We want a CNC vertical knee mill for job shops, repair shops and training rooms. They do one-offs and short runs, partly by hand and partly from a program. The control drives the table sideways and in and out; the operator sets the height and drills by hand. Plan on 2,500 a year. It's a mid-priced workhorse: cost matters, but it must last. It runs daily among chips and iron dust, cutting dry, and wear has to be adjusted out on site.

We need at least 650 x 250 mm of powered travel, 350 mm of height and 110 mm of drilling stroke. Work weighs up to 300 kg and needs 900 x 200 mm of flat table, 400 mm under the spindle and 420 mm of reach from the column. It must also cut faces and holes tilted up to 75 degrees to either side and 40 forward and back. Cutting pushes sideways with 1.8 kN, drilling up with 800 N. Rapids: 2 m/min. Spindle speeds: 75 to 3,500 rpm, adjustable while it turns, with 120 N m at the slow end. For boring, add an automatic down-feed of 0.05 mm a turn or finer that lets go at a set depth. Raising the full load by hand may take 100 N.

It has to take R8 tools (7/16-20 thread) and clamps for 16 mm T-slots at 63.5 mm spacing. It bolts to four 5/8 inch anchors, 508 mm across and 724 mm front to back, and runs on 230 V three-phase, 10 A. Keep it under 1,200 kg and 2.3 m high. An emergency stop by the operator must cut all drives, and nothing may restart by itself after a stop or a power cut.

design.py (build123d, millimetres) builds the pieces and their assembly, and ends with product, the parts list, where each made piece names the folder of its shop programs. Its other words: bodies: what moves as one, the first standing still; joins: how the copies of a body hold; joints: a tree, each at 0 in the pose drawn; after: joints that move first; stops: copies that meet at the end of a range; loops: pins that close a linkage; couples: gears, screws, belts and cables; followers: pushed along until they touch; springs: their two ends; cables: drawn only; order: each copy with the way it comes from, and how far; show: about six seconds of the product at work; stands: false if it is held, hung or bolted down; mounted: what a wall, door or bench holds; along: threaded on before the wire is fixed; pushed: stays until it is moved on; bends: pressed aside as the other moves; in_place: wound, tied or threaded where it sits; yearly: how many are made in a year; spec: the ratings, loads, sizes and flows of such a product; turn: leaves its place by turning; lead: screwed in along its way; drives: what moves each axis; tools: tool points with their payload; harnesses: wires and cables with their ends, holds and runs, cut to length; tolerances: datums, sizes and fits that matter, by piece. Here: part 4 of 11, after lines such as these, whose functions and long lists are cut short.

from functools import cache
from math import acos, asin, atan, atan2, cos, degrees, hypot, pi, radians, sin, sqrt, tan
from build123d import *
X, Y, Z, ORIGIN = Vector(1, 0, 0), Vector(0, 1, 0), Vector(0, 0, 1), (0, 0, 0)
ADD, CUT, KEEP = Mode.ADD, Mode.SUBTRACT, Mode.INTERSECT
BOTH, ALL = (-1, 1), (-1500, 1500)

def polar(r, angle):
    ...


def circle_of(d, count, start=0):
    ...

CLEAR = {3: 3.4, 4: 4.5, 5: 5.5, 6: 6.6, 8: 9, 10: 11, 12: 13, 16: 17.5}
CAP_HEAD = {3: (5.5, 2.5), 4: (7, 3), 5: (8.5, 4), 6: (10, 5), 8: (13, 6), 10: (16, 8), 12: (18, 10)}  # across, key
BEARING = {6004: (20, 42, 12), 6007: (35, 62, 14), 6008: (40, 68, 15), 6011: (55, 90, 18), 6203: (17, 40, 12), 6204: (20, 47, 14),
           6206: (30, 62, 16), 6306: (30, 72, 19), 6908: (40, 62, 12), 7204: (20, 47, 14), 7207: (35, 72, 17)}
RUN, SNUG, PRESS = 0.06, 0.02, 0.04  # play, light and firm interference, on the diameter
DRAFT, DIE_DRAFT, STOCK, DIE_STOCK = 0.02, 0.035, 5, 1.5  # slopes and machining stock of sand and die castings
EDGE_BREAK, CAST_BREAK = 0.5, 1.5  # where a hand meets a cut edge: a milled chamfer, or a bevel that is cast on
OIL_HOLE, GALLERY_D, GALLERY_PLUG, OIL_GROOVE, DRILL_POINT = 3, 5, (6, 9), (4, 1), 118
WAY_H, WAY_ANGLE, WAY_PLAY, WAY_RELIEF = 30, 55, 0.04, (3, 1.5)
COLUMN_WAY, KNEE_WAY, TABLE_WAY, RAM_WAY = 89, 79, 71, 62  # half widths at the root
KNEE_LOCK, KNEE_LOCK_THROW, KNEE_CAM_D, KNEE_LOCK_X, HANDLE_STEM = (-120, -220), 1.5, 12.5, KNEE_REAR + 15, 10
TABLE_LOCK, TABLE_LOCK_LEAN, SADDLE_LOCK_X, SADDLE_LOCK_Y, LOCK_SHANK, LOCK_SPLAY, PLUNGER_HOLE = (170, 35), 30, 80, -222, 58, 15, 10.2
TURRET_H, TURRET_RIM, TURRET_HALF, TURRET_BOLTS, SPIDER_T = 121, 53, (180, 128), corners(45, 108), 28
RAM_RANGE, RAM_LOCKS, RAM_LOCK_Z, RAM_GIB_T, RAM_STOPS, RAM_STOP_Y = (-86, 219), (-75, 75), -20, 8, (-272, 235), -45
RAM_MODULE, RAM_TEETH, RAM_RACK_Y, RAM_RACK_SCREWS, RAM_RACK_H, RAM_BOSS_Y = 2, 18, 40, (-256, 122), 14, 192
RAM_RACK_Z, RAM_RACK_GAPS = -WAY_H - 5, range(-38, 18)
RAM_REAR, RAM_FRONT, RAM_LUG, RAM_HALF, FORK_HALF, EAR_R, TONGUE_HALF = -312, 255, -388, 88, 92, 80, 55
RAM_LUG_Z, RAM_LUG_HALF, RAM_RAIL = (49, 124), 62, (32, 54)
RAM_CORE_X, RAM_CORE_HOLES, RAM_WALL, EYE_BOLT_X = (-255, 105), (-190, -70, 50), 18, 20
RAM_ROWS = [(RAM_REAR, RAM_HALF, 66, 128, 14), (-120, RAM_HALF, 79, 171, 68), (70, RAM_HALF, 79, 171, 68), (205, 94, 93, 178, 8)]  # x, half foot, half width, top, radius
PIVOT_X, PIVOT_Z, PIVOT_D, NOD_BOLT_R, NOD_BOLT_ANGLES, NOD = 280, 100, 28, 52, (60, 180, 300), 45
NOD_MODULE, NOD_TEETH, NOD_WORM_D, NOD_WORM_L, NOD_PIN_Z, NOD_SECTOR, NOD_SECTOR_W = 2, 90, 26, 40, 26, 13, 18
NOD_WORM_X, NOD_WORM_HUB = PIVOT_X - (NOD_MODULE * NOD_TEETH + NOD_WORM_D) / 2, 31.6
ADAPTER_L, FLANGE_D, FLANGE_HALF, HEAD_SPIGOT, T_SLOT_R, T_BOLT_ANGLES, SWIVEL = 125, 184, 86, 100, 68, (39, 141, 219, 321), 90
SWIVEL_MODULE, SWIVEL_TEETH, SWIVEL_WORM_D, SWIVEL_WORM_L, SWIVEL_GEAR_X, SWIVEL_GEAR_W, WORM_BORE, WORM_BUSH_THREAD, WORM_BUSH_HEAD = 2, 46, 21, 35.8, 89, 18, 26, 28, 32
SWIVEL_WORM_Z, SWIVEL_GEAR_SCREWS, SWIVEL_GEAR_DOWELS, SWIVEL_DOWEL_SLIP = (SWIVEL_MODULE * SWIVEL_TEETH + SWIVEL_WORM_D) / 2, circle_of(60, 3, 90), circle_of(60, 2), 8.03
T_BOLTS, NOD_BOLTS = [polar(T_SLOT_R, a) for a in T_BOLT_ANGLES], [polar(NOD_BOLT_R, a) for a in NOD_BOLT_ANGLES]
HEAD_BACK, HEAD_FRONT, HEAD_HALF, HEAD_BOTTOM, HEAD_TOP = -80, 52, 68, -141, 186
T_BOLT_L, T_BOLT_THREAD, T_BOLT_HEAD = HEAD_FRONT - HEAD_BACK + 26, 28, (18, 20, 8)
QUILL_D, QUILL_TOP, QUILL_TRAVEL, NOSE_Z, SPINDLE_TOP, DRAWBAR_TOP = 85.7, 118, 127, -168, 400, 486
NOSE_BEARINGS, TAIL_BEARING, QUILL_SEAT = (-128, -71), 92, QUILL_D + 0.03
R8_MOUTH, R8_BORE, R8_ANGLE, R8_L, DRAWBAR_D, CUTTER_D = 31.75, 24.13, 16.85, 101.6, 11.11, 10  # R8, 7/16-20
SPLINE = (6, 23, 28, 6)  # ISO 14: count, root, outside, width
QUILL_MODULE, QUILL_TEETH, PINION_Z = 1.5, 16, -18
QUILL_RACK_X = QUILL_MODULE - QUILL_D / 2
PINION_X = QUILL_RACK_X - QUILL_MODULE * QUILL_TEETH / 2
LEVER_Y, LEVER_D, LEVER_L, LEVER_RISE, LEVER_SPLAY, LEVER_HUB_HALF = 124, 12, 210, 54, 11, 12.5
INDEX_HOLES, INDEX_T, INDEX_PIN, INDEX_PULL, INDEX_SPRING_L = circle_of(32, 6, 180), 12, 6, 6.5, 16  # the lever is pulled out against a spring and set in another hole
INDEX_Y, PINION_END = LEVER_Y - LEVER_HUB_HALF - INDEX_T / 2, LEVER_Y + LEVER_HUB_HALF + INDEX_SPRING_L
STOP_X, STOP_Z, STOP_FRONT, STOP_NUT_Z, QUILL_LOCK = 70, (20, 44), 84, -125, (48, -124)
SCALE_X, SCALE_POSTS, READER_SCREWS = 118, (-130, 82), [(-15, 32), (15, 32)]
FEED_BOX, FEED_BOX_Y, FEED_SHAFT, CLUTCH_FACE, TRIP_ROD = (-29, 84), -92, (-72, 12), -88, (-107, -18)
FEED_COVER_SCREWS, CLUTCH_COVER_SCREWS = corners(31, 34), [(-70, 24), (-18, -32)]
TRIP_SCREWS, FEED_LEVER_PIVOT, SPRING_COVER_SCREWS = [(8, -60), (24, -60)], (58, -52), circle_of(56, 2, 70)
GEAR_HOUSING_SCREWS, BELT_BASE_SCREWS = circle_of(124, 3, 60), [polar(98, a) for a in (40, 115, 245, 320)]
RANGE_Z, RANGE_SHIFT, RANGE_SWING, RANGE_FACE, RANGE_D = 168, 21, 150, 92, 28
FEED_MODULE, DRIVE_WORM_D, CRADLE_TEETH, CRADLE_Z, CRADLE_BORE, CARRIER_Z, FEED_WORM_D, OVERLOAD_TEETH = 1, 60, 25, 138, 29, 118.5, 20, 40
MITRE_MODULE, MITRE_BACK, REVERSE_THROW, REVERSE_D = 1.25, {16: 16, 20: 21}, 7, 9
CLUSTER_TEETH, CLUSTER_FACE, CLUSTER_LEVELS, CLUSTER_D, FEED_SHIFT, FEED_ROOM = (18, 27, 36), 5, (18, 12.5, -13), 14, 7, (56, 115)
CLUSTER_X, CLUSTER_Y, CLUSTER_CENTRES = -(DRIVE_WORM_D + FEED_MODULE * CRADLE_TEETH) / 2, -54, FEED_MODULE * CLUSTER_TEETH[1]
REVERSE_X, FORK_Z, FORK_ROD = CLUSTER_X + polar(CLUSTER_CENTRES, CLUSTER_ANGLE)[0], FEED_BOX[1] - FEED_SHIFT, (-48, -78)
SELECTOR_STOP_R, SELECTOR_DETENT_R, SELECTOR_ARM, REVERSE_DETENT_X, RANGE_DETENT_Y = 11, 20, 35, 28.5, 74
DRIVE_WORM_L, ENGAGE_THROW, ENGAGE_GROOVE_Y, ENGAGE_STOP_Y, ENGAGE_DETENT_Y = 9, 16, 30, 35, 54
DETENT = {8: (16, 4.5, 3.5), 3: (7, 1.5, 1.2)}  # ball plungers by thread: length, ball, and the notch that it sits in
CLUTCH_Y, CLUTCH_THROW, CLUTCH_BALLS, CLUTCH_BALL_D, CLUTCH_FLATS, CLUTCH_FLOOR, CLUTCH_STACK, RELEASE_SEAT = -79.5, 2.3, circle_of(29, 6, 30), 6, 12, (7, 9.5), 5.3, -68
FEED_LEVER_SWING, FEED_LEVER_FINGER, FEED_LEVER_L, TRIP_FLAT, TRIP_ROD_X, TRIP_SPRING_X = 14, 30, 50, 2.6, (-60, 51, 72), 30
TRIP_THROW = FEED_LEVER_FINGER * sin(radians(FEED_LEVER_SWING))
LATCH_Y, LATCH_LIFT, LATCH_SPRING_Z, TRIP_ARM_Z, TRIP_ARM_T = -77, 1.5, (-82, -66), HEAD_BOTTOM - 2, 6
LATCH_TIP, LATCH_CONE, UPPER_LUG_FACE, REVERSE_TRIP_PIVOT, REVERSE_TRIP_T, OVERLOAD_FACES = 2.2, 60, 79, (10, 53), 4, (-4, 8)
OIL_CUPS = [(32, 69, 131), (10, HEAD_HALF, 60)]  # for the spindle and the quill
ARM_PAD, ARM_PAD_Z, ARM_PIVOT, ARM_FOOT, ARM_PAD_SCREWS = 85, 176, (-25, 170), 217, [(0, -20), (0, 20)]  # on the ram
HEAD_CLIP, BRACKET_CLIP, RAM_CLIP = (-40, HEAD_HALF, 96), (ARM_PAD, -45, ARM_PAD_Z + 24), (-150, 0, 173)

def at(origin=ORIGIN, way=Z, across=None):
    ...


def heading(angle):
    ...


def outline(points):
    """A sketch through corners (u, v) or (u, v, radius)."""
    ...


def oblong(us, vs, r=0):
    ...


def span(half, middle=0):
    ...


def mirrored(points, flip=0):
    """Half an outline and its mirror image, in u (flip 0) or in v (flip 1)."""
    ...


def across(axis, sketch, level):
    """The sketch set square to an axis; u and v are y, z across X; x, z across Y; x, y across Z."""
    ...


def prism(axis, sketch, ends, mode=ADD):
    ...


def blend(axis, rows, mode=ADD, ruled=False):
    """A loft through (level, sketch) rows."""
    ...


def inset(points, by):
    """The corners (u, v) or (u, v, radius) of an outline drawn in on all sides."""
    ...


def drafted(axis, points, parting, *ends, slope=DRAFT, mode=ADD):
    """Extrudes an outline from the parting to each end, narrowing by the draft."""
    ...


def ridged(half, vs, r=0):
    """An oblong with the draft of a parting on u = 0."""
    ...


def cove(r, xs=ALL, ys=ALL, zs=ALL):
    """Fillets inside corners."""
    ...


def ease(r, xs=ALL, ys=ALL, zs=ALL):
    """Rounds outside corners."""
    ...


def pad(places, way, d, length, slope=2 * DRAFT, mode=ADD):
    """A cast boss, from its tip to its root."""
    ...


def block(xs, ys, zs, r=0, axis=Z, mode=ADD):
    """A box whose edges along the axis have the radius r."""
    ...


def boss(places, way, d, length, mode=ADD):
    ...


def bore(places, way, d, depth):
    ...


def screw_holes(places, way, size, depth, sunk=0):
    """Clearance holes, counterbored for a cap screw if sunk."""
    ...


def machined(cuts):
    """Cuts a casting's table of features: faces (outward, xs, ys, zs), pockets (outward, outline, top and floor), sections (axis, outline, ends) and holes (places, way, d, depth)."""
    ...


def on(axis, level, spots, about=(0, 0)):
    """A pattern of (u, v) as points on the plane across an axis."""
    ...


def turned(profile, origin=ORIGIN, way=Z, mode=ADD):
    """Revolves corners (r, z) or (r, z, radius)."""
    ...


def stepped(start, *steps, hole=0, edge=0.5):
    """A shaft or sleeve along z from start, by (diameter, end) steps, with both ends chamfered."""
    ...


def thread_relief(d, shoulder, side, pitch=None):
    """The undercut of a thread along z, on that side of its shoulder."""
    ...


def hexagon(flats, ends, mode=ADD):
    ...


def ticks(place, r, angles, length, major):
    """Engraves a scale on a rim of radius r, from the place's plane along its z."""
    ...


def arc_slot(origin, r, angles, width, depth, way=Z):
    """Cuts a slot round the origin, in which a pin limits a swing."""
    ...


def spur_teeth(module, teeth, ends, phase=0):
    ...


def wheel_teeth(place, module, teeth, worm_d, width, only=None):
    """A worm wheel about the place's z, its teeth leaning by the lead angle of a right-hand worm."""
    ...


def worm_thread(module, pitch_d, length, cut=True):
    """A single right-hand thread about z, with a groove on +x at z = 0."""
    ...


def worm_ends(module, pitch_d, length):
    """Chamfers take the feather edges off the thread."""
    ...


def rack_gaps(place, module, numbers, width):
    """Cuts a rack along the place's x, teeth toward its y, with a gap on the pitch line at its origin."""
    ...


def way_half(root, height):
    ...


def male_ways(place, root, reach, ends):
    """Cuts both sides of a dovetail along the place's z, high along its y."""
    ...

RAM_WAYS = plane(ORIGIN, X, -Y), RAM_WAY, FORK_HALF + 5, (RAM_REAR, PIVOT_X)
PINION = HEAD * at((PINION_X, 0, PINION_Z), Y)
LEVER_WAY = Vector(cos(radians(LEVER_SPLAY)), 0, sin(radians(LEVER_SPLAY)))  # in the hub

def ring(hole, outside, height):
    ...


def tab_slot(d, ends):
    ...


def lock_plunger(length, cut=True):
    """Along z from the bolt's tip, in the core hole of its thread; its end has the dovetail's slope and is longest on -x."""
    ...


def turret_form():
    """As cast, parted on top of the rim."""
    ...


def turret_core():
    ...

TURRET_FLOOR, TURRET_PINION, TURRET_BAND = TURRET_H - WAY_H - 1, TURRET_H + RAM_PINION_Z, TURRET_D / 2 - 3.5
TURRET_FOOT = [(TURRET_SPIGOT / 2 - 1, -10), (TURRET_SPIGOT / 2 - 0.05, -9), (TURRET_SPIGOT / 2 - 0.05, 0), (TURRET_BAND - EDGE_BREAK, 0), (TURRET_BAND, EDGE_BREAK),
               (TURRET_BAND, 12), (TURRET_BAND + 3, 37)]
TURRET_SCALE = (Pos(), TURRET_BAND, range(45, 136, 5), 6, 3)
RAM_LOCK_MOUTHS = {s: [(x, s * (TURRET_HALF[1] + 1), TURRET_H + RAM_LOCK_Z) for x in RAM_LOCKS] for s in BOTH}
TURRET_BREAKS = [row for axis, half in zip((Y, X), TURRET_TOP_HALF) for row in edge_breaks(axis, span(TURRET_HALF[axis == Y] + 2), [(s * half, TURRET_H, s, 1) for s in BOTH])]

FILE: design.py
TURRET_CUTS = {
    "faces": [(Z, ALL, ALL, (TURRET_H, 200)), (-Z, ALL, ALL, (-50, -10)), (Y, ALL, (RAM_BOSS_Y, 300), ALL)],
    "sections": [(X, section, span(TURRET_HALF[0] + 2)) for section in (
        [(s * (way_half(RAM_WAY, h) + WAY_PLAY) - RAM_GIB_T * (s < 0), TURRET_H - h) for s, h in ((-1, -1), (-1, WAY_H + 1), (1, WAY_H + 1), (1, -1))],
        oblong(span(14, RAM_RACK_Y), (TURRET_H + RAM_RACK_Z - 1, TURRET_FLOOR + 5)))] + TURRET_BREAKS,
    "pockets": [(Z, oblong(sorted((x + move - s * CAP_HEAD[8][0] / 2, s * (TURRET_HALF[0] + 10))), span(8, RAM_STOP_Y), 7), (TURRET_H, TURRET_FLOOR - 9))
                for x, move, s in zip(RAM_STOPS, RAM_RANGE[::-1], BOTH)],
    "drilled": [(on(Z, TURRET_H, TURRET_BOLTS), -Z, CLEAR[12], TURRET_H + 12), ([Vector(s) - Y * 38 for s in RAM_LOCK_MOUTHS[1]], -Y, PLUNGER_HOLE, 20)],
    "bored": [(on(Z, TURRET_H, TURRET_BOLTS), -Z, CAP_HEAD[12][0] + 1, 13), ((0, RAM_BOSS_Y, TURRET_PINION), -Y, 42, RAM_BOSS_Y - RAM_RACK_Y + 11)],
    "tapped": [(RAM_LOCK_MOUTHS[-1], Y, 12, 56), (RAM_LOCK_MOUTHS[1], -Y, 12, 38), ((0, RAM_BOSS_Y - 14, TURRET_PINION + 32), -Z, 6, 18)],
}


def make_turret():
    with BuildPart() as p:
        add(turret_form())
        add(turret_core(), mode=CUT)
        turned([*TURRET_FOOT, (TURRET_FOOT[-1][0], -20), (TURRET_FOOT[0][0], -20)], mode=CUT)
        machined(TURRET_CUTS)
        ticks(*TURRET_SCALE)
    return p.part


def make_ram_gib():
    """In the ram's frame, with a pocket for the tip of each set screw."""
    side = lambda depth, t: (-way_half(RAM_WAY, depth) - WAY_PLAY - t, -depth)
    with BuildPart() as p:
        prism(X, [side(0.5, 0), side(0.5, RAM_GIB_T), side(WAY_H + 0.9, RAM_GIB_T), side(WAY_H + 0.9, 0)], span(TURRET_HALF[0] - 1))
        bore([(x, RAM_GIB_TIP, RAM_LOCK_Z) for x in RAM_LOCKS], -Y, 12.2, 12)
    return p.part


RAM_GIB_TIP, RAM_LOCK_TIP = -81, 98
RAM_CLAMP_L = RAM_LOCK_TIP - way_half(RAM_WAY, -RAM_LOCK_Z) - WAY_PLAY


def make_ram_clamp():
    return lock_plunger(RAM_CLAMP_L)


RAM_PINION_TEETH, RAM_PINION_NECK, RAM_PINION_GROOVE, RAM_HANDLE_AT = span(10, RAM_RACK_Y), 96, span(3.1, RAM_BOSS_Y - 14), (-11, 0, RAM_BOSS_Y + 36)


def make_ram_pinion():
    with BuildPart() as p:
        stepped(RAM_PINION_TEETH[0], (28, RAM_PINION_NECK), (42 - RUN, RAM_PINION_GROOVE[0]), (35, RAM_PINION_GROOVE[1]), (42 - RUN, RAM_BOSS_Y), (22, RAM_HANDLE_AT[2] + 12))
        spur_teeth(RAM_MODULE, RAM_TEETH, RAM_PINION_TEETH)
        bore(RAM_HANDLE_AT, X, HANDLE_STEM, 22)
    return p.part


def make_ram_rack():
    with BuildPart() as p:
        block((RAM_RACK_SCREWS[0] - 12, RAM_RACK_SCREWS[1] + 12), span(12), (0, RAM_RACK_H))
        rack_gaps(at((0, 0, RAM_MODULE), Y), RAM_MODULE, RAM_RACK_GAPS, 26)
        screw_holes([(x, 0, 0) for x in RAM_RACK_SCREWS], Z, 6, RAM_RACK_H, 7)
    return p.part


def ram_section(foot, half, top, r):
    """A round back on a wider foot, whose edge is bevelled."""
    sole = min(foot, FORK_HALF) - CAST_BREAK
    right = [(sole + 1 - STOCK, 1 - STOCK, 0), (foot, foot - sole, 0), (foot, RAM_RAIL[0], 14), (half, RAM_RAIL[1], 40), (half, top - half * DRAFT, r)]
    return [(0, -STOCK - 1), *right, (0, top), *((-y, z, r) for y, z, r in reversed(right))]


def ram_stretch(start, end, shares):
    """Sections evenly spaced from one row to the next, each changed by its share."""
    between = lambda share: [a + (b - a) * share for a, b in zip(start, end)]
    blend(X, [(between(k / (len(shares) - 1))[0], ram_section(*between(share)[1:])) for k, share in enumerate(shares)])


def ram_form():
    """The outside as cast, parted on y = 0."""
    (tail, back, waist, neck), nose, half = RAM_ROWS, PIVOT_X + EAR_R, RAM_LUG_HALF
    chin, brow = (PIVOT_Z + s * EAR_R * tan(radians(45 + s * 3)) for s in BOTH)
    fall = (nose - neck[0]) * tan(radians(6))
    with BuildPart() as fork:
        drafted(Y, [(neck[0], chin - fall), (nose, chin, EAR_R - 1), (nose, brow, EAR_R - 1), (neck[0], brow - fall)], 0, *span(FORK_HALF))
        ease(6, xs=(neck[0] + 5, nose))
    with BuildPart() as lug:
        prism(X, ridged(half + 5, RAM_LUG_Z), (RAM_LUG - 70, RAM_REAR + 10))
        prism(Z, mirrored([(RAM_LUG - half, half, half), (RAM_REAR + 20, half)], 1), ALL, KEEP)
        ease(4, xs=(RAM_LUG - 70, RAM_REAR))
    with BuildPart() as p:
        ram_stretch(tail, back, (0, 5 / 9, 8 / 9, 1))
        prism(X, ram_section(*back[1:]), (back[0], waist[0]))
        ram_stretch(waist, neck, (0, 1 / 6, 1 / 2, 5 / 6, 1))
        prism(X, ram_section(*neck[1:]), (neck[0], RAM_FRONT))
        prism(Z, [(x, y, *r) for y, x, *r in ridged(FORK_HALF, (RAM_REAR + 0.5, RAM_FRONT - 0.5))], ALL, KEEP)
        add([fork.part, lug.part])
        # Bar for the dovetail; seats of the arm's bracket and of a cable clip
        drafted(Y, oblong((-287, 249), (-WAY_H - STOCK - 1, 5)), 0, *span(way_half(RAM_WAY, WAY_H) + 3))
        for x, z, long, wide in ((ARM_PAD, ARM_PAD_Z, 21, 33), (*RAM_CLIP[::2], 13, 9)):
            drafted(Z, inset(oblong(span(long, x), span(wide), 3), -20), z - 17, z + 3, slope=1)
    return p.part


def ram_core():
    (tail, nose), (x, _, half, top, r) = RAM_CORE_X, RAM_ROWS[1]
    section = lambda half, top, r: inset(mirrored([(half, 8, 30), (half, top, r)]), RAM_WALL)
    with BuildPart() as p:
        blend(X, [(tail, section(half - 7, top - 22, r - 20)), (x, section(half, top, r)), (nose, section(half, top, r))], ruled=True)
        pad((EYE_BOLT_X, 0, top - 34), Z, 32, 25, 0.3, CUT)
        ease(6)
        boss([(x, 0, -WAY_H - 20) for x in RAM_CORE_HOLES], Z, 44, 80)
    return p.part


RAM_CUTS = {
    "faces": [(-Z, ALL, ALL, (-100, -WAY_H)), (Z, span(28, ARM_PAD), ALL, (ARM_PAD_Z, 250)), (Z, span(24, RAM_CLIP[0]), ALL, (RAM_CLIP[2], 250)),
              (-Z, (RAM_REAR - 50, -285), ALL, (-100, 0)), (-Z, (247, 400), ALL, (-100, 0))],
    "sections": [(X, oblong(span(12.05, RAM_RACK_Y), (-WAY_H - 5, RAM_RACK_Z + RAM_RACK_H)), (RAM_REAR, PIVOT_X)),
                 (Z, oblong((NOD_WORM_X - 17, PIVOT_X), span(17), 12), (PIVOT_Z - 22, PIVOT_Z + 34))],
    "drilled": [(on(Y, FORK_HALF, NOD_BOLTS, (PIVOT_X, PIVOT_Z)), -Y, CLEAR[12], 42)],
    "bored": [((RAM_LUG, 0, RAM_LUG_Z[1]), -Z, 57, 80), ((PIVOT_X, -FORK_HALF, PIVOT_Z), Y, PIVOT_D, 2 * FORK_HALF + 1)],
    "reamed": [((NOD_WORM_X, 0, PIVOT_Z + EAR_R), -Z, 14, EAR_R + 52)],
    "tapped": [(on(Y, -TONGUE_HALF, NOD_BOLTS, (PIVOT_X, PIVOT_Z)), -Y, 12, 28), ([(x, RAM_RACK_Y, RAM_RACK_Z + RAM_RACK_H) for x in RAM_RACK_SCREWS], Z, 6, 14),
               ([(x, RAM_STOP_Y, -WAY_H) for x in RAM_STOPS], Z, 8, 22), (on(Z, ARM_PAD_Z, ARM_PAD_SCREWS, (ARM_PAD, 0)), -Z, 12, 32), (RAM_CLIP, -Z, 4, 12),
               ((EYE_BOLT_X, 0, RAM_ROWS[1][3]), -Z, 16, 36)],
}
FORK_THROAT = NOD_MODULE * NOD_TEETH + 8


def make_ram():
    with BuildPart() as p:
        add(ram_form())
        add(ram_core(), mode=CUT)
        bore((PIVOT_X, -TONGUE_HALF, PIVOT_Z), Y, FORK_THROAT, 2 * TONGUE_HALF)
        male_ways(*RAM_WAYS)
        machined(RAM_CUTS)
    return p.part


def make_pivot_pin():
    with BuildPart() as p:
        turned([(0, -4), (13, -4, 6), (18, -2, 1), (18, 0), (PIVOT_D / 2 + PRESS / 2, 0), (PIVOT_D / 2 + PRESS / 2, 30), (PIVOT_D / 2 - 0.01, 31), (PIVOT_D / 2 - 0.01, 2 * FORK_HALF - 1), (PIVOT_D / 2 - 1, 2 * FORK_HALF), (0, 2 * FORK_HALF)])
    return p.part


def make_nod_worm(cut=True):
    with BuildPart() as p:
        worm_thread(NOD_MODULE, NOD_WORM_D, NOD_WORM_L, cut)
        worm_ends(NOD_MODULE, NOD_WORM_D, NOD_WORM_L)
        boss((0, 0, 19), Z, 20, NOD_WORM_HUB - 19)
        bore((0, 0, -20), Z, 14, 52)
        bore((-11, 0, NOD_PIN_Z), X, 4, 22)
    return p.part


def make_nod_worm_shaft():
    with BuildPart() as p:
        stepped(-48, (14 - RUN, EAR_R + 1))
        hexagon(17, (EAR_R + 1, EAR_R + 24))
        bore((-11, 0, NOD_PIN_Z), X, 4, 22)
    return p.part


def adapter_form():
    """As cast, parted on y = 0, without the rib for the worm's teeth; origin on the pivot."""
    back, half, r = 74, TONGUE_HALF + 3, EAR_R - 2
    with BuildPart() as p:
        turned([(0, back - 3), (FLANGE_D / 2, back - 3, 6), (FLANGE_D / 2, ADAPTER_L + 6), (0, ADAPTER_L + 6)], way=X)
        drafted(Y, oblong((back - 2, ADAPTER_L + 5), span(FLANGE_D)), 0, *span(FLANGE_HALF + 3), mode=KEEP)
        drafted(Y, mirrored([(back + 12, 72), (6, r - 0.5)], 1), 0, *span(half))
        turned([(0, -half), (r - half * DRAFT, -half), (r, 0), (r - half * DRAFT, half), (0, half)], way=Y)
        pad((SWIVEL_GEAR_X, FLANGE_HALF + 2.5, SWIVEL_WORM_Z), -Y, 40, 45, DRAFT)  # for the swivel worm's bush
    return p.part


def adapter_core():
    """The slots of the three clamp bolts, and the pivot's hole."""
    with BuildPart() as p:
        with BuildSketch(Plane.XZ) as holes:
            Circle(PIVOT_D / 2 - 3)
            for a in NOD_BOLT_ANGLES:
                SlotArc(Edge.make_circle(NOD_BOLT_R, start_angle=a - NOD + 1.5, end_angle=a + NOD - 1.5), 15)
        extrude(holes.sketch, TONGUE_HALF + 4, both=True)
    return p.part


ADAPTER_FACE, WORM_MOUTH, ROUND_T_SLOT = (ADAPTER_L, 0, 0), (SWIVEL_GEAR_X, FLANGE_HALF, SWIVEL_WORM_Z), (13, 22, 10, 19)  # neck, head, lip, depth
ADAPTER_SCALE = (at(ADAPTER_FACE, -X, Z), FLANGE_D / 2 - 2, range(-60, 61, 5), 3, 3)
ADAPTER_CUTS = {
    "faces": [(X, (ADAPTER_L, 200), ALL, ALL), (Y, ALL, (FLANGE_HALF, 200), ALL), (-Y, ALL, (-200, -FLANGE_HALF), ALL),
              *((Y * s, (-100, 70), sorted((s * (TONGUE_HALF - WAY_PLAY), s * 200)), ALL) for s in BOTH)],
    "bored": [*(((0, s * FLANGE_HALF, 0), Y * -s, 2 * EAR_R + 3, FLANGE_HALF - TONGUE_HALF + WAY_PLAY) for s in BOTH), ((0, -TONGUE_HALF, 0), Y, PIVOT_D + RUN, 2 * TONGUE_HALF),
              (ADAPTER_FACE, -X, HEAD_SPIGOT, ADAPTER_L - SWIVEL_GEAR_X + SWIVEL_GEAR_W / 2 + 1), ((ADAPTER_L, 0, -T_SLOT_R), -X, 29, ROUND_T_SLOT[3]),
              (WORM_MOUTH, -Y, WORM_BUSH_HEAD + 1, 4)],
    "reamed": [(Vector(WORM_MOUTH) - Y * 27, -Y, WORM_BORE, FLANGE_HALF - 9), ((SWIVEL_GEAR_X, -18, SWIVEL_WORM_Z), -Y, 12, 26)],
    "tapped": [(WORM_MOUTH, -Y, WORM_BUSH_THREAD, 27, 1.5), ([(x, -FLANGE_HALF, z) for x, z in ((94, 16), (94, -26), (117, -12))], Y, 8, 6)],  # the worm's bush; attachments
}


def make_ram_adapter():
    neck, head, lip, depth = ROUND_T_SLOT
    with BuildPart() as p:
        add(adapter_form())
        wheel_teeth(at(ORIGIN, Y, -X), NOD_MODULE, NOD_TEETH, NOD_WORM_D, NOD_SECTOR_W, range(-NOD_SECTOR, NOD_SECTOR + 1))
        add(adapter_core(), mode=CUT)
        machined(ADAPTER_CUTS)
        turned([(T_SLOT_R + r, z) for r, z in mirrored([(neck / 2, -1), (neck / 2, lip), (head / 2, lip), (head / 2, depth)])], ADAPTER_FACE, -X, CUT)
        turned(oblong((ADAPTER_SCALE[1], FLANGE_D), (-1, lip)), ADAPTER_FACE, -X, CUT)
        ticks(*ADAPTER_SCALE)
    return p.part


def make_swivel_worm(cut=True):
    with BuildPart() as p:
        worm_thread(SWIVEL_MODULE, SWIVEL_WORM_D, SWIVEL_WORM_L, cut)
        stepped(-40, (12 - RUN, FLANGE_HALF + 1), (9, FLANGE_HALF + 15))
        hexagon(10, (FLANGE_HALF + 1, FLANGE_HALF + 15))
    return p.part


def make_worm_bush():
    with BuildPart() as p:
        stepped(0, (22, 6), (WORM_BORE - 0.1, 46), (WORM_BUSH_THREAD, 64), (WORM_BUSH_HEAD, 68), hole=12)  # drawn tight on its head, it leaves the worm 0.2 of end play
        thread_relief(WORM_BUSH_THREAD, 64, -1, 1.5)
        block(span(WORM_BUSH_HEAD / 2), span(1.5), (66, 68), mode=CUT)
    return p.part


def make_swivel_gear():
    with BuildPart() as p:
        wheel_teeth(Pos(), SWIVEL_MODULE, SWIVEL_TEETH, SWIVEL_WORM_D, SWIVEL_GEAR_W)
        bore((0, 0, -SWIVEL_GEAR_W / 2), Z, 12, SWIVEL_GEAR_W)
        screw_holes(on(Z, -SWIVEL_GEAR_W / 2, SWIVEL_GEAR_SCREWS), Z, 6, SWIVEL_GEAR_W, SWIVEL_GEAR_W / 2 + 1)
        bore(on(Z, -SWIVEL_GEAR_W / 2, SWIVEL_GEAR_DOWELS), Z, SWIVEL_DOWEL_SLIP, SWIVEL_GEAR_W)
    return p.part


@cache
def make_t_bolt():
    width, length, height = T_BOLT_HEAD
    with BuildPart() as p:
        stepped(-1, (12, T_BOLT_L))
        block(span(width / 2), span(length / 2), (-height, 0), 2)
    return p.part


# ---------------------------------------------------------------- Lower head

SPIGOT_ENDS, SPRING_FACE, STOP_LUG = (HEAD_BACK - 22, HEAD_BACK - ADAPTER_L + SWIVEL_GEAR_X + SWIVEL_GEAR_W / 2), 96, 16
STOP_SLOT_Z, OIL_FALL = (STOP_Z[0] - QUILL_TRAVEL - 1, STOP_Z[1]), Vector(0, *polar(1, 186))
# Clock spring: 1.6 N m with the quill up and 2.5 with it down, against the 1.3 that its weight asks; the pinion is meshed a tooth further on to set it
CLOCK_STRIP, CLOCK_TURNS, CLOCK_PITCH, CLOCK_R, CLOCK_HOOKS, CLOCK_NOTCH = (0.6, 25), 12, 1.05, 8.05, (6, 24), polar(23.5, -15)
CLOCK_POCKET = CLOCK_STRIP[1] + 0.5
CLOCK_SLOT = span(CLOCK_POCKET / 2 - 1, SPRING_FACE - CLOCK_POCKET / 2)
CLOCK_SPRING = PINION * Pos(Z=SPRING_FACE - CLOCK_POCKET) * Rot(Z=-6)
SPIGOT_NECK = 78
SPIGOT_STEPS = [(SPIGOT_NECK, SPIGOT_ENDS[0]), (HEAD_SPIGOT - 3 * RUN, HEAD_BACK)]
QUILL_HOUSING_CUTS = {
    "faces": [(Z, ALL, ALL, (HEAD_TOP, 300)), (-Z, ALL, ALL, (-300, HEAD_BOTTOM)), (-X, (-300, SPIGOT_ENDS[1]), ALL, ALL), (X, (STOP_FRONT + 4, 200), ALL, (-200, 100)),
              (Y, ALL, (SPRING_FACE, 200), ALL), (-Y, (-100, 12), (-200, FEED_BOX_Y), (0, 200)), (-Y, (-100, 14.5), (-200, CLUTCH_FACE), (-100, 42))],
    "pockets": [
        # Stop knob, micrometer nuts and the upper scale post
        (X, oblong(span(22), STOP_SLOT_Z, 4), (100, HEAD_FRONT)), (X, oblong(span(11.05), STOP_SLOT_Z, 4), (100, 38)),
        (X, oblong(span(18), (STOP_NUT_Z, STOP_NUT_Z + 25), 3), (100, STOP_X - 14.5)), (X, oblong(span(22), (STOP_Z[1] + STOP_LUG, SCALE_POSTS[1] + 15), 4), (100, HEAD_FRONT)),
        (X, oblong(span(22), (STOP_Z[1] - 6, STOP_Z[1] + STOP_LUG + 6), 4), (100, UPPER_LUG_FACE)),
        # Change gears, cluster and reversing mitres
        (-Y, oblong((CLUSTER_X - 11.5, REVERSE_X + 21.5), FEED_ROOM, 3), (-120, CLUSTER_Y + 2)), (-Y, oblong(span(13.5, CLUSTER_X), FEED_ROOM, 4), (-120, CLUSTER_Y + 11)),
        *((-Y, oblong((CLUSTER_X - 21.5, CLUSTER_X + x), (FEED_ROOM[0], FEED_ROOM[1] - 5), 5), (-120, CLUSTER_Y + y)) for x, y in ((21.5, 14), (13.5, 20))),
        (-Y, oblong((PINION_X - 9.1, REVERSE_X + MITRE_BACK[20] + 5), (FEED_SHAFT[1] - 15, FEED_SHAFT[1] + MITRE_BACK[20] + 0.05), 3), (-120, FEED_SHAFT[0] + 14))],

    "bored": [
        ((0, 0, HEAD_TOP), -Z, QUILL_SEAT, HEAD_TOP - HEAD_BOTTOM), (on(X, HEAD_FRONT + 4, T_BOLTS), -X, 26, 4), (Vector(OIL_CUPS[0]) + Y * 6, -Y, 12, 6),
        # Quill pinion and quill lock
        *(((PINION_X, SPRING_FACE, PINION_Z), -Y, *size) for size in ((44, CLOCK_POCKET), (28, 116))), *(((PINION_X, CLUTCH_FACE, PINION_Z), Y, *size) for size in ((44, 27), (16, 70))),
        *(((QUILL_LOCK[0], 48, QUILL_LOCK[1]), -Y, *size) for size in ((18, 86), (14, 91))), ((PINION_X + CLOCK_NOTCH[0], SPRING_FACE, PINION_Z - CLOCK_NOTCH[1]), -Y, 8, CLOCK_POCKET),
        # Power feed and range lever
        ((CLUSTER_X, CLUSTER_Y, HEAD_TOP), -Z, 23, HEAD_TOP - CRADLE_Z + MITRE_BACK[16] + 0.05), ((0, RANGE_FACE, RANGE_Z), -Y, RANGE_D, 56),
        *(((CLUSTER_X, HEAD_HALF, CRADLE_Z), -Y, d, HEAD_HALF - y) for d, y in ((CRADLE_BORE, -22), (22.5, CLUSTER_Y + 4))),
        ((HEAD_FRONT + 4, *FEED_SHAFT), -X, 48, 4)],
    "reamed": [((CLUSTER_X, CLUSTER_Y, CRADLE_Z - MITRE_BACK[16]), -Z, 8, 72), ((REVERSE_X, FEED_SHAFT[0], FEED_BOX[1] + 48), -Z, 8, 102), ((*FORK_ROD, FEED_BOX[1] + 48), -Z, 6, 20),
               ((PINION_X - 9, *FEED_SHAFT), -X, REVERSE_D, 13), (on(X, SPIGOT_ENDS[1], SWIVEL_GEAR_DOWELS), X, 8, 18), ((UPPER_LUG_FACE, *REVERSE_TRIP_PIVOT), -X, 4, 14)],
    "drilled": [(on(X, HEAD_FRONT, T_BOLTS), -X, CLEAR[12], HEAD_FRONT - HEAD_BACK + 1), ((STOP_X, 0, HEAD_BOTTOM), Z, 12.1, STOP_LUG + 1), ((STOP_X, 0, STOP_Z[1]), Z, 10.1, STOP_LUG + 1),
                ((UPPER_LUG_FACE, 0, REVERSE_TRIP_PIVOT[1] + LATCH_LIFT / 2), -X, 7, 7), ([Vector(s) - Y * 4 for s in OIL_CUPS], OIL_FALL, 3, 42)],
    "tapped": [((HEAD_FRONT, *FEED_SHAFT), -X, 24, 54, 1.5), (on(X, SPIGOT_ENDS[1], SWIVEL_GEAR_SCREWS), X, 6, 17), (on(Z, HEAD_TOP, GEAR_HOUSING_SCREWS), -Z, 10, 22),
               (on(Y, FEED_BOX_Y, FEED_COVER_SCREWS, FEED_BOX), Y, 4, 13), (on(Y, CLUTCH_FACE, CLUTCH_COVER_SCREWS), Y, 4, 10), (on(Y, -HEAD_HALF, TRIP_SCREWS), Y, 5, 13),
               ([HEAD_CLIP, *on(Y, SPRING_FACE, SPRING_COVER_SCREWS, (PINION_X, PINION_Z))], -Y, 4, 10), (OIL_CUPS, -Y, 6, 8),
               ([(STOP_FRONT + 4, 0, SCALE_POSTS[0]), (HEAD_FRONT, 0, SCALE_POSTS[1])], -X, 5, 8.5), ((0, RANGE_FACE - 8, RANGE_Z - 19), Z, 6, 10),
               ((-31, RANGE_DETENT_Y, RANGE_Z), X, 8, 25), ((HEAD_BACK + 4, ENGAGE_DETENT_Y, CRADLE_Z), X, 8, 25), ((HEAD_BACK + 4, ENGAGE_STOP_Y, CRADLE_Z), X, 6, 25)],
}


def quill_housing_form():
    """As cast, parted on y = 0."""
    (box_x, box_z), (feed_y, feed_z), front, top, back = FEED_BOX, FEED_SHAFT, HEAD_FRONT + 2.5, HEAD_TOP + 4, HEAD_BACK - STOCK
    lean = -feed_y * DRAFT

    def round_part(profile, origin, way, xs, zs, half=120):
        with BuildPart(mode=Mode.PRIVATE) as part:
            turned(profile, origin, way)
            drafted(Y, oblong(xs, zs), 0, *span(half), mode=KEEP)
        add(part.part)

    def gear_boxes():
        drafted(Y, oblong(span(39, box_x), span(42, box_z), 8), 0, FEED_BOX_Y - 3)
        drafted(Y, oblong((HEAD_BACK - 2, 24), (-48, 47), 10), 0, CLUTCH_FACE - 3)

    with BuildPart() as p:
        drafted(Y, [(HEAD_BACK + 4.5, -79.5, 14), (front, -79.5, 14), (front, top + 5), (HEAD_BACK + 4.5, top + 5)], 0, *span(HEAD_HALF))
        fillet([e for e in p.edges() if abs(e.center().Y) > HEAD_HALF - 0.1 and e.center().Z < HEAD_TOP], 10)
        # Brow and nose
        round_part([(0, 117), (74, 117, 22), (74, top + 6), (0, top + 6)], (22, 0, 0), Z, span(100), (117.5, top + 5))
        cove(8, zs=(100, top))
        round_part([(0, -160), (51, -160), (55, -102, 40), (66, -72), (52, -62), (0, -62)], ORIGIN, Z, (-100, front + 2.5), (HEAD_BOTTOM - 4, 0))
        # Bosses of the range lever, the clock spring and the quill lock
        drafted(Y, oblong((-31, 19), span(19, RANGE_Z), 18), 0, RANGE_FACE)
        cove(4, ys=(HEAD_HALF - 1, RANGE_FACE), zs=(100, top))
        pad((PINION_X, SPRING_FACE + 3, PINION_Z), -Y, 66, SPRING_FACE - 20, DRAFT)
        cove(5, xs=(HEAD_BACK - 20, 0), ys=(30, SPRING_FACE), zs=span(40, PINION_Z))
        pad((PINION_X, 30, PINION_Z), -Y, 66 + 2 * (SPRING_FACE - 27) * DRAFT, 30, DRAFT)
        turned([(0, -42), (15, -42), (16, 0), (15, 48), (0, 48)], (QUILL_LOCK[0], 0, QUILL_LOCK[1]), Y)
        # Feed gear box and worm housing
        with BuildPart():
            block(span(200), (-HEAD_HALF, 0), span(200))
            gear_boxes()
            cove(4, ys=span(0.1, -HEAD_HALF))
            block((HEAD_BACK + 17, 32), ALL, (-56, 135), mode=KEEP)
        gear_boxes()
        round_part([(0, 15.5), (36, 15.5, 4), (36, 37.5, 4), (0, 37.5)], (0, feed_y, feed_z), X, (16 - lean, 37 + lean), span(100))
        round_part(oblong((0, 22), (20, 70)), (0, feed_y, feed_z), X, (30, front + 1), span(100))
        drafted(Y, oblong((15.8 - lean, 37.2 + lean), span(36.2 + lean, feed_z), 4), 0, feed_y)
        drafted(Y, oblong((30, front + 1.2), span(22.2 + lean, feed_z)), 0, feed_y, HEAD_HALF - 12)
        # Flange and spigot
        round_part([(0, -100), (FLANGE_D / 2, -100), (FLANGE_D / 2, HEAD_BACK + 15, 5), (0, HEAD_BACK + 22)], ORIGIN, X, (back, 0), span(100), FLANGE_HALF)
        for d, end in zip((HEAD_SPIGOT, SPIGOT_NECK), SPIGOT_ENDS):
            round_part(oblong((0, d / 2 + 3), (-130, 0)), ORIGIN, X, (end - 4, -60), span(100))
        cove(3, xs=(-130, back + 1), ys=span(HEAD_SPIGOT / 2 + 4), zs=span(HEAD_SPIGOT / 2 + 4))
        # Lugs of the micrometer screw
        for zs in ((HEAD_BOTTOM - 3, STOP_NUT_Z + 2), (STOP_Z[1] - 2, STOP_Z[1] + STOP_LUG + 2)):
            drafted(Y, oblong((44, STOP_FRONT + 7), zs), 0, *span(STOP_LUG))
        prism(X, ridged(120, (HEAD_BOTTOM - 20, top)), ALL, KEEP)
    return p.part


def quill_housing_core():
    """The quill's bore as cast, and the hollow of the brow, which drains into it."""
    with BuildPart() as p:
        prism(Z, mirrored([(10, -28), (66, -40, 10), (84, -14, 30)], 1), (CRADLE_Z - 3, HEAD_TOP - 14))
        ease(6, xs=(11, 100))
        boss((0, 0, HEAD_BOTTOM - 8), Z, QUILL_D - 2 * STOCK, HEAD_TOP - HEAD_BOTTOM + 16)
    return p.part


def make_quill_housing():
    with BuildPart() as p:
        add(quill_housing_form())
        add(quill_housing_core(), mode=CUT)
        for d, level in SPIGOT_STEPS:
            turned(oblong((d / 2, 125), (-150, level)), way=X, mode=CUT)
        machined(QUILL_HOUSING_CUTS)
    return p.part


@cache
def make_oil_cup():
    """Its thread lies along -z, its cup stands along x."""
    with BuildPart() as p:
        stepped(-5, (6, 0), (8, 12))
        turned([(0, -5), (5, -5, 2), (5, 10), (5.8, 10), (5.8, 12.5, 1), (0, 12.5)], (0, 0, 12), X)
        bore((0, 0, -5), Z, 3, 17)
        bore((-2, 0, 12), X, 8, 12)
    return p.part


NOSE_THREAD, QUILL_BORE, QUILL_FLAT, QUILL_GAPS = (76, 1.5, 10), 58, 41, range(-3, 29)  # the thread's diameter, pitch and length
TAIL_BORE, SHIELD_Z, SHIELD_WEB, SHIELD_RECESS, SHIELD_HOLES = BEARING[6206][1] - SNUG, TAIL_BEARING + BEARING[6206][2], (0.6, 1.8), 56, circle_of(46, 4, 45)
NOSE_LOCK, QUILL_FLAT_Z = (-QUILL_D / 2, 0, HEAD_BOTTOM + 5), (STOP_Z[0] - 0.05, STOP_Z[1] + 0.05)
NOSE_SEAT, TAIL_SEAT = (NOSE_BEARINGS[0], NOSE_BEARINGS[1] + BEARING[7207][2]), (TAIL_BEARING - 1, SHIELD_Z + 4)
QUILL_FUNNEL = [(0, TAIL_SEAT[1] - 0.05), (TAIL_BORE / 2 - 0.1, TAIL_SEAT[1] - 0.05), (40, QUILL_TOP), (0, QUILL_TOP)]  # it leads the oil to the felt


def make_quill():
    d, pitch, length = NOSE_THREAD
    with BuildPart() as p:
        stepped(HEAD_BOTTOM, (QUILL_D, QUILL_TOP), hole=QUILL_BORE, edge=1)
        bore((0, 0, HEAD_BOTTOM), Z, d, length)
        bore((0, 0, HEAD_BOTTOM), Z, d - pitch, NOSE_SEAT[0] - HEAD_BOTTOM)
        bore((0, 0, HEAD_BOTTOM), Z, BEARING[7207][1], NOSE_SEAT[1] - HEAD_BOTTOM)
        bore((0, 0, TAIL_SEAT[0]), Z, TAIL_BORE, 30)
        turned(QUILL_FUNNEL, mode=CUT)
        bore(NOSE_LOCK, X, 4, 7)
        rack_gaps(at((QUILL_RACK_X, 0, PINION_Z), -Y, Z), QUILL_MODULE, QUILL_GAPS, 40)
        block((QUILL_FLAT, 50), span(20), QUILL_FLAT_Z, mode=CUT)
        bore((QUILL_FLAT, 0, sum(STOP_Z) / 2), -X, 6, 13)
    return p.part


def r8_profile(gap, past):
    """Radius and height of the R8 socket, less a gap at the straight seat."""
    slope = tan(radians(R8_ANGLE / 2))
    return [(R8_MOUTH / 2 + past * slope, -past), (R8_BORE / 2 - gap, (R8_MOUTH / 2 - R8_BORE / 2 + gap) / slope)]


COLLET_SCREW_Z = 78


SPINDLE_SEATS = [(35, *(z - NOSE_Z for z in NOSE_SEAT)), (30, TAIL_BEARING - NOSE_Z, TAIL_BEARING + 18 - NOSE_Z)]  # diameter and ends
SPINDLE_L, DRAWBAR_BORE, SPINDLE_TAB_SLOT = SPINDLE_TOP - NOSE_Z, 12, (SPINDLE_SEATS[0][2] - 3, SPINDLE_SEATS[0][2] + 15)


def spindle_blank(stock=0):
    """As turned, with stock to grind on the seats and in the socket."""
    (nose_d, nose, nut), (tail_d, neck, tail) = SPINDLE_SEATS
    socket = [(r - stock, z) for r, z in [*r8_profile(0, 1), (R8_BORE / 2, R8_L + 6)]]  # R8 spindle
    with BuildPart() as p:
        stepped(0, (48, nose), (nose_d + 2 * stock, nut - 3), (32.6, nut), (nose_d, nut + 11), (tail_d - 0.5, neck), (tail_d + 2 * stock, tail), (SPLINE[1] - 1, tail + 4), (SPLINE[2], SPINDLE_L), edge=0.8)
        turned([(0, -1), *socket, (DRAWBAR_BORE / 2, R8_L + 8.15), (DRAWBAR_BORE / 2, SPINDLE_L), (0, SPINDLE_L)], mode=CUT)
    return p.part


SPLINE_FLANK = 180 / SPLINE[0]
SPLINE_ROOT = polar(SPLINE[1] / 2, SPLINE_FLANK - degrees(asin(SPLINE[3] / SPLINE[1])))  # a corner of the gap that lies on +x


def make_spindle():
    """Origin in the nose's face."""
    gap = outline(mirrored([SPLINE_ROOT, tuple(Vector(*SPLINE_ROOT) + Vector(*polar(4, SPLINE_FLANK)))[:2]], 1))
    with BuildPart() as p:
        add(spindle_blank())
        for k in range(SPLINE[0]):
            prism(Z, Rot(Z=(2 * k + 1) * SPLINE_FLANK) * gap, (SPINDLE_SEATS[1][2] + 2, SPINDLE_L), CUT)
        bore((0, 0, COLLET_SCREW_Z), X, 4, 18)
        tab_slot(SPINDLE_SEATS[0][0], SPINDLE_TAB_SLOT)
    return p.part


def make_collet():
    with BuildPart() as p:  # R8 tool
        turned([(CUTTER_D / 2, -1), *r8_profile(0.01, 1), (R8_BORE / 2 - 0.01, R8_L), (DRAWBAR_D / 2, R8_L), (DRAWBAR_D / 2, 32), (CUTTER_D / 2, 32)])
        block((10.4, 13), span(2.05), (60, R8_L), mode=CUT)
        with PolarLocations(10, 3, 60):
            Box(16, 0.8, 100, mode=CUT)
    return p.part


def make_end_mill():
    with BuildPart() as p:
        stepped(-44, (CUTTER_D, 28), edge=0.2)
        flute = Solid.extrude_linear_with_rotation(across(Z, [(2.6, 0), (6, 0), (6, 5), (2.6, 2.2)], -45), (0, 0, -45), Z * 24, 120)
        add([Rot(Z=90 * k + 10) * flute for k in range(4)], mode=CUT)
    return p.part


def make_nosepiece():
    with BuildPart() as p:
        stepped(-2, (NOSE_THREAD[0], NOSE_THREAD[2] - 1), (71, NOSE_BEARINGS[0] - HEAD_BOTTOM), hole=48.4)
        bore((0, 0, 9), Z, 62, 6)
        bore(on(Z, -2, circle_of(62, 2)), Z, 5, 5)
    return p.part


def make_dirt_shield():
    """Pressed into the quill's top over the tail bearing; the cup's oil passes the felt in its recess."""
    with BuildPart() as p:
        stepped(0, (TAIL_BORE + 2 * PRESS, TAIL_SEAT[1] - SHIELD_Z), hole=31, edge=0.3)
        bore(ORIGIN, Z, SHIELD_RECESS, SHIELD_WEB[0])
        bore((0, 0, SHIELD_WEB[1]), Z, SHIELD_RECESS, 3)
        bore(on(Z, 0, SHIELD_HOLES), Z, OIL_HOLE, SHIELD_WEB[1])
    return p.part


def make_oil_strainer():
    return ring(32, SHIELD_RECESS - 0.5, 2)


SPACER_L = NOSE_BEARINGS[1] - NOSE_BEARINGS[0] - BEARING[7207][2]


def make_inner_spacer():
    return ring(35.05, 44, SPACER_L)


def make_outer_spacer():
    return ring(62, 71.9, SPACER_L)


DRAWBAR_END, DRAWBAR_SOCKET, DRAWBAR_PIN = NOSE_Z + R8_L - 20 - SPINDLE_TOP, 34, 20


def make_drawbar():
    """Origin on the spindle's top."""
    with BuildPart() as p:
        stepped(DRAWBAR_END, (DRAWBAR_D, 4), (10 + PRESS, DRAWBAR_SOCKET - 2))
        bore((-6, 0, DRAWBAR_PIN), X, 4, 12)
    return p.part


def make_drawbar_head():
    top = DRAWBAR_TOP - SPINDLE_TOP
    with BuildPart() as p:
        stepped(4, (22.5, top - 24), edge=0)
        hexagon(19, (top - 24, top))
        bore(ORIGIN, Z, 10, DRAWBAR_SOCKET)
        bore((-12, 0, DRAWBAR_PIN), X, 4, 24)
    return p.part


def make_drawbar_washer():
    return ring(11.5, 23, 4)


def pinion_shaft():
    stepped(-84, (16 - RUN, FEED_SHAFT[0] - 5.05), (15.2, FEED_SHAFT[0] - 4.05), (16 - RUN, -20), (19, 36), (28 - RUN, SPRING_FACE - CLOCK_POCKET), (16, PINION_END))


def make_quill_pinion():
    with BuildPart() as p:
        pinion_shaft()
        spur_teeth(QUILL_MODULE, QUILL_TEETH, span(14))
        bore((0, 0, PINION_END), -Z, 8, 20)
        bore(Vector(0, 0, INDEX_Y) + heading(90 - LEVER_RISE) * 9, -heading(90 - LEVER_RISE), 5, 18)
        block((6, 9), span(1.5), CLOCK_SLOT, 1.5, X, CUT)  # for the clock spring's hook
        bore((0, 0, RELEASE_SEAT), -Z, 8, 20)
        for s in BOTH:
            block(sorted((s * CLUTCH_FLATS / 2, s * 9)), span(8), (-84, FEED_SHAFT[0] - 5.05), mode=CUT)
    return p.part


def make_spring_cover():
    with BuildPart() as p:
        stepped(0, (66, 3), hole=16.5, edge=0)
        screw_holes([(x, -z, 0) for x, z in SPRING_COVER_SCREWS], Z, 4, 3)
    return p.part


def make_clock_spring():
    """A strip wound clockwise outward in half turns, hooked into the pinion's slot and the housing's notch."""
    t, width = CLOCK_STRIP
    faces = [[(-1) ** k * (r + k * CLOCK_PITCH / 2) for k in range(2 * CLOCK_TURNS + 1)] for r in (CLOCK_R, CLOCK_R + t)]
    with BuildPart() as p:
        with BuildSketch():
            with BuildLine():
                for face in faces:
                    for a, b in zip(face, face[1:]):
                        ThreePointArc((a, 0), ((a + b) / 2, (b - a) / 2), (b, 0))
                for end in (0, -1):
                    Line(*((face[end], 0) for face in faces))
            make_face()
        extrude(amount=width)
        for hook in ((CLOCK_HOOKS[0], faces[0][0] + t / 2), (faces[0][-1] + t / 2, CLOCK_HOOKS[1])):
            block(hook, (-t, 0), span(width / 2 - 3, width / 2))
    return p.part


def make_index_hub():
    with BuildPart() as p:
        stepped(-INDEX_T / 2, (44, INDEX_T / 2), hole=16)
        bore((0, -22, 0), Y, 5, 44)
        bore(on(Z, -INDEX_T / 2, INDEX_HOLES), Z, INDEX_PIN + 0.2, INDEX_T)
    return p.part


def make_lever_hub():
    with BuildPart() as p:
        stepped(-LEVER_HUB_HALF, (44, LEVER_HUB_HALF + INDEX_SPRING_L - INDEX_PULL), hole=16.1, edge=1.5)
        bore((0, 0, LEVER_HUB_HALF), Z, 21, INDEX_SPRING_L)  # for the spring; the rim stops on its washer
        bore((*INDEX_HOLES[0], -LEVER_HUB_HALF), Z, INDEX_PIN, 12)
        bore(LEVER_WAY * 4, LEVER_WAY, LEVER_D, 22)
    return p.part


def make_quill_lever():
    with BuildPart() as p:
        stepped(10, (LEVER_D, LEVER_L - 14), (8, LEVER_L))
        thread_relief(8, LEVER_L - 14, 1)
    return p.part


STOP_SHANK, STOP_SHOULDER = oblong(span(11), STOP_Z, 4.5), 56


def make_stop_knob():
    middle = sum(STOP_Z) / 2
    with BuildPart() as p:
        block((STOP_SHOULDER, STOP_FRONT), span(20), STOP_Z)
        prism(X, STOP_SHANK, (QUILL_FLAT, STOP_SHOULDER))
        bore((STOP_X, 0, STOP_Z[0]), Z, 13, 30)
        screw_holes((STOP_FRONT, 0, middle), -X, 6, 50, STOP_FRONT - 55)
        bore(on(X, STOP_FRONT, READER_SCREWS), -X, 4, 14)
    return p.part


def make_micrometer_screw():
    """It hangs by a nut and washer on the upper lug, which so takes the quill's force at the stop."""
    top = STOP_Z[1] + STOP_LUG
    with BuildPart() as p:
        stepped(TRIP_ARM_Z, (12, STOP_Z[1] - 2), (10, top), (8, top + 8.5))
        thread_relief(8, top, 1)
        bore((0, 0, TRIP_ARM_Z), Z, 6, 14)
        bore((-5, 0, REVERSE_TRIP_PIVOT[1]), X, 4, 10)
    return p.part


def make_reverse_trip_lever():
    """Origin on its pivot. The rising stop knob lifts its foot, and its fork draws the micrometer screw down by a pin."""
    arm, foot = REVERSE_TRIP_PIVOT[0], STOP_Z[1] - REVERSE_TRIP_PIVOT[1]
    with BuildPart() as p:
        prism(Z, [(-arm - 3, -5.5, 1), (6, -5.5, 1), (6, foot, 2), (10, foot, 2), (10, 5.5, 4), (-arm - 3, 5.5, 1)], (0, REVERSE_TRIP_T))
        block((-arm - 6, 2.5 - arm), span(2.1), (0, REVERSE_TRIP_T), 2.1, mode=CUT)
        bore(ORIGIN, Z, 4.2, REVERSE_TRIP_T)
    return p.part


def make_trip_arm():
    """Origin under the micrometer screw."""
    end = Vector(FEED_LEVER_PIVOT[0] - STOP_X, LATCH_Y)
    with BuildPart() as p:
        with BuildSketch():
            SlotCenterPoint(end / 2, end, 16)
        extrude(amount=TRIP_ARM_T)
        screw_holes([ORIGIN, end], Z, 6, TRIP_ARM_T)
    return p.part


def latch_cone(height):
    return LATCH_TIP / 2 + height * tan(radians(LATCH_CONE / 2))


def make_trip_plunger():
    tip = FEED_LEVER_PIVOT[1] - 8
    with BuildPart() as p:
        stepped(TRIP_ARM_Z - TRIP_ARM_T - 7, (6, LATCH_SPRING_Z[1]), (10 - RUN, LATCH_SPRING_Z[1] + 3), edge=0.3)
        turned([(0, tip - 3), (latch_cone(3), tip - 3), (latch_cone(0), tip), (0, tip)])
    return p.part


MICROMETER_SCALE = 14, range(9, 360, 18), 3, 5


def make_micrometer_nut():
    with BuildPart() as p:
        stepped(0, (28, 12), hole=12)
        ticks(Pos(), *MICROMETER_SCALE)
    return p.part


def make_micrometer_lock_nut():
    with BuildPart() as p:
        stepped(0, (28, 6), hole=12)
    return p.part


def quill_lock_sleeve(hole, end):
    """Along z from the head's middle plane, hollowed where it meets the quill."""
    with BuildPart() as p:
        stepped(6, (18 - RUN, end), hole=hole)
        bore((-QUILL_LOCK[0], -10, 0), Y, QUILL_SEAT, 20)
    return p.part


def make_tapped_lock_sleeve():
    return quill_lock_sleeve(8, 38)


def make_plain_lock_sleeve():
    return quill_lock_sleeve(8.2, 50)


def make_quill_lock_bolt():
    with BuildPart() as p:
        stepped(-34, (8, 50), (18, 72))
        bore((0, 9, 62), -Y, 8, 18)
    return p.part


def make_quill_lock_handle():
    with BuildPart() as p:
        turned([(0, -4), (3.2, -4), (4, -3.2), (4, 11), (4.5, 11), (5.5, 70, 2.75), (0, 70)])
        thread_relief(8, 11, -1)
    return p.part


@cache
def make_short_lever():
    with BuildPart() as p:
        stepped(-4, (8, SHORT_LEVER))
    return p.part


SHORT_LEVER, SELECTOR_NOTCHES = 72, [(*polar(SELECTOR_DETENT_R, a), 10) for a in (0, 90, 180)]


def make_feed_cover():
    with BuildPart() as p:
        block(span(36), span(39), (0, 6), 5)
        turned([(0, 6), (27, 6), (27, 10, 2), (0, 10)])
        bore(ORIGIN, Z, 10, 10)
        bore(SELECTOR_NOTCHES, -Z, DETENT[8][2], 4)
        bore((SELECTOR_STOP_R, 0, 0), Z, 3, 6)
        screw_holes(on(Z, 0, FEED_COVER_SCREWS), Z, 4, 6)
    return p.part


def make_feed_shifter():
    with BuildPart() as p:
        stepped(-5, (29, -0.05), (10 - RUN, 24))
        boss((0, -FEED_SHIFT, -5), -Z, 4, 7)
        arc_slot((0, 0, -5), SELECTOR_STOP_R, (0, 180), 3.1, 5)
        bore((0, -6, 17), Y, 3, 12)
    return p.part


SELECTOR_OUTLINE, SELECTOR_Z = mirrored([(-SELECTOR_ARM, -7, 1), (11, -12, 10)], 1), (10.1, 24.1)


def make_feed_selector():
    with BuildPart() as p:
        prism(Z, SELECTOR_OUTLINE, SELECTOR_Z)
        bore(ORIGIN, Z, 10, 25)
        bore((-SELECTOR_DETENT_R, 0, 0), Z, 8, 25)
        bore((-SELECTOR_ARM, 0, 17), X, 8, 15)
        cross_hole(17)
    return p.part


CLUTCH_AXIS, TRIP_GUIDE = (PINION_X, 0, PINION_Z), (PINION_X + 9, TRIP_ROD[0] - CLUTCH_FACE, TRIP_ROD[1])
CLUTCH_COVER_CUTS = {"faces": [(Y, ALL, (0, 10), ALL)], "drilled": [(on(Y, 0, CLUTCH_COVER_SCREWS), -Y, CLEAR[4], 4)],
                     "bored": [(CLUTCH_AXIS, -Y, 28, 9.5), (CLUTCH_AXIS, -Y, 8.1, 18), (TRIP_GUIDE, -X, 8.1, TRIP_GUIDE[0] - TRIP_ROD_X[0] + TRIP_THROW + 0.05)]}
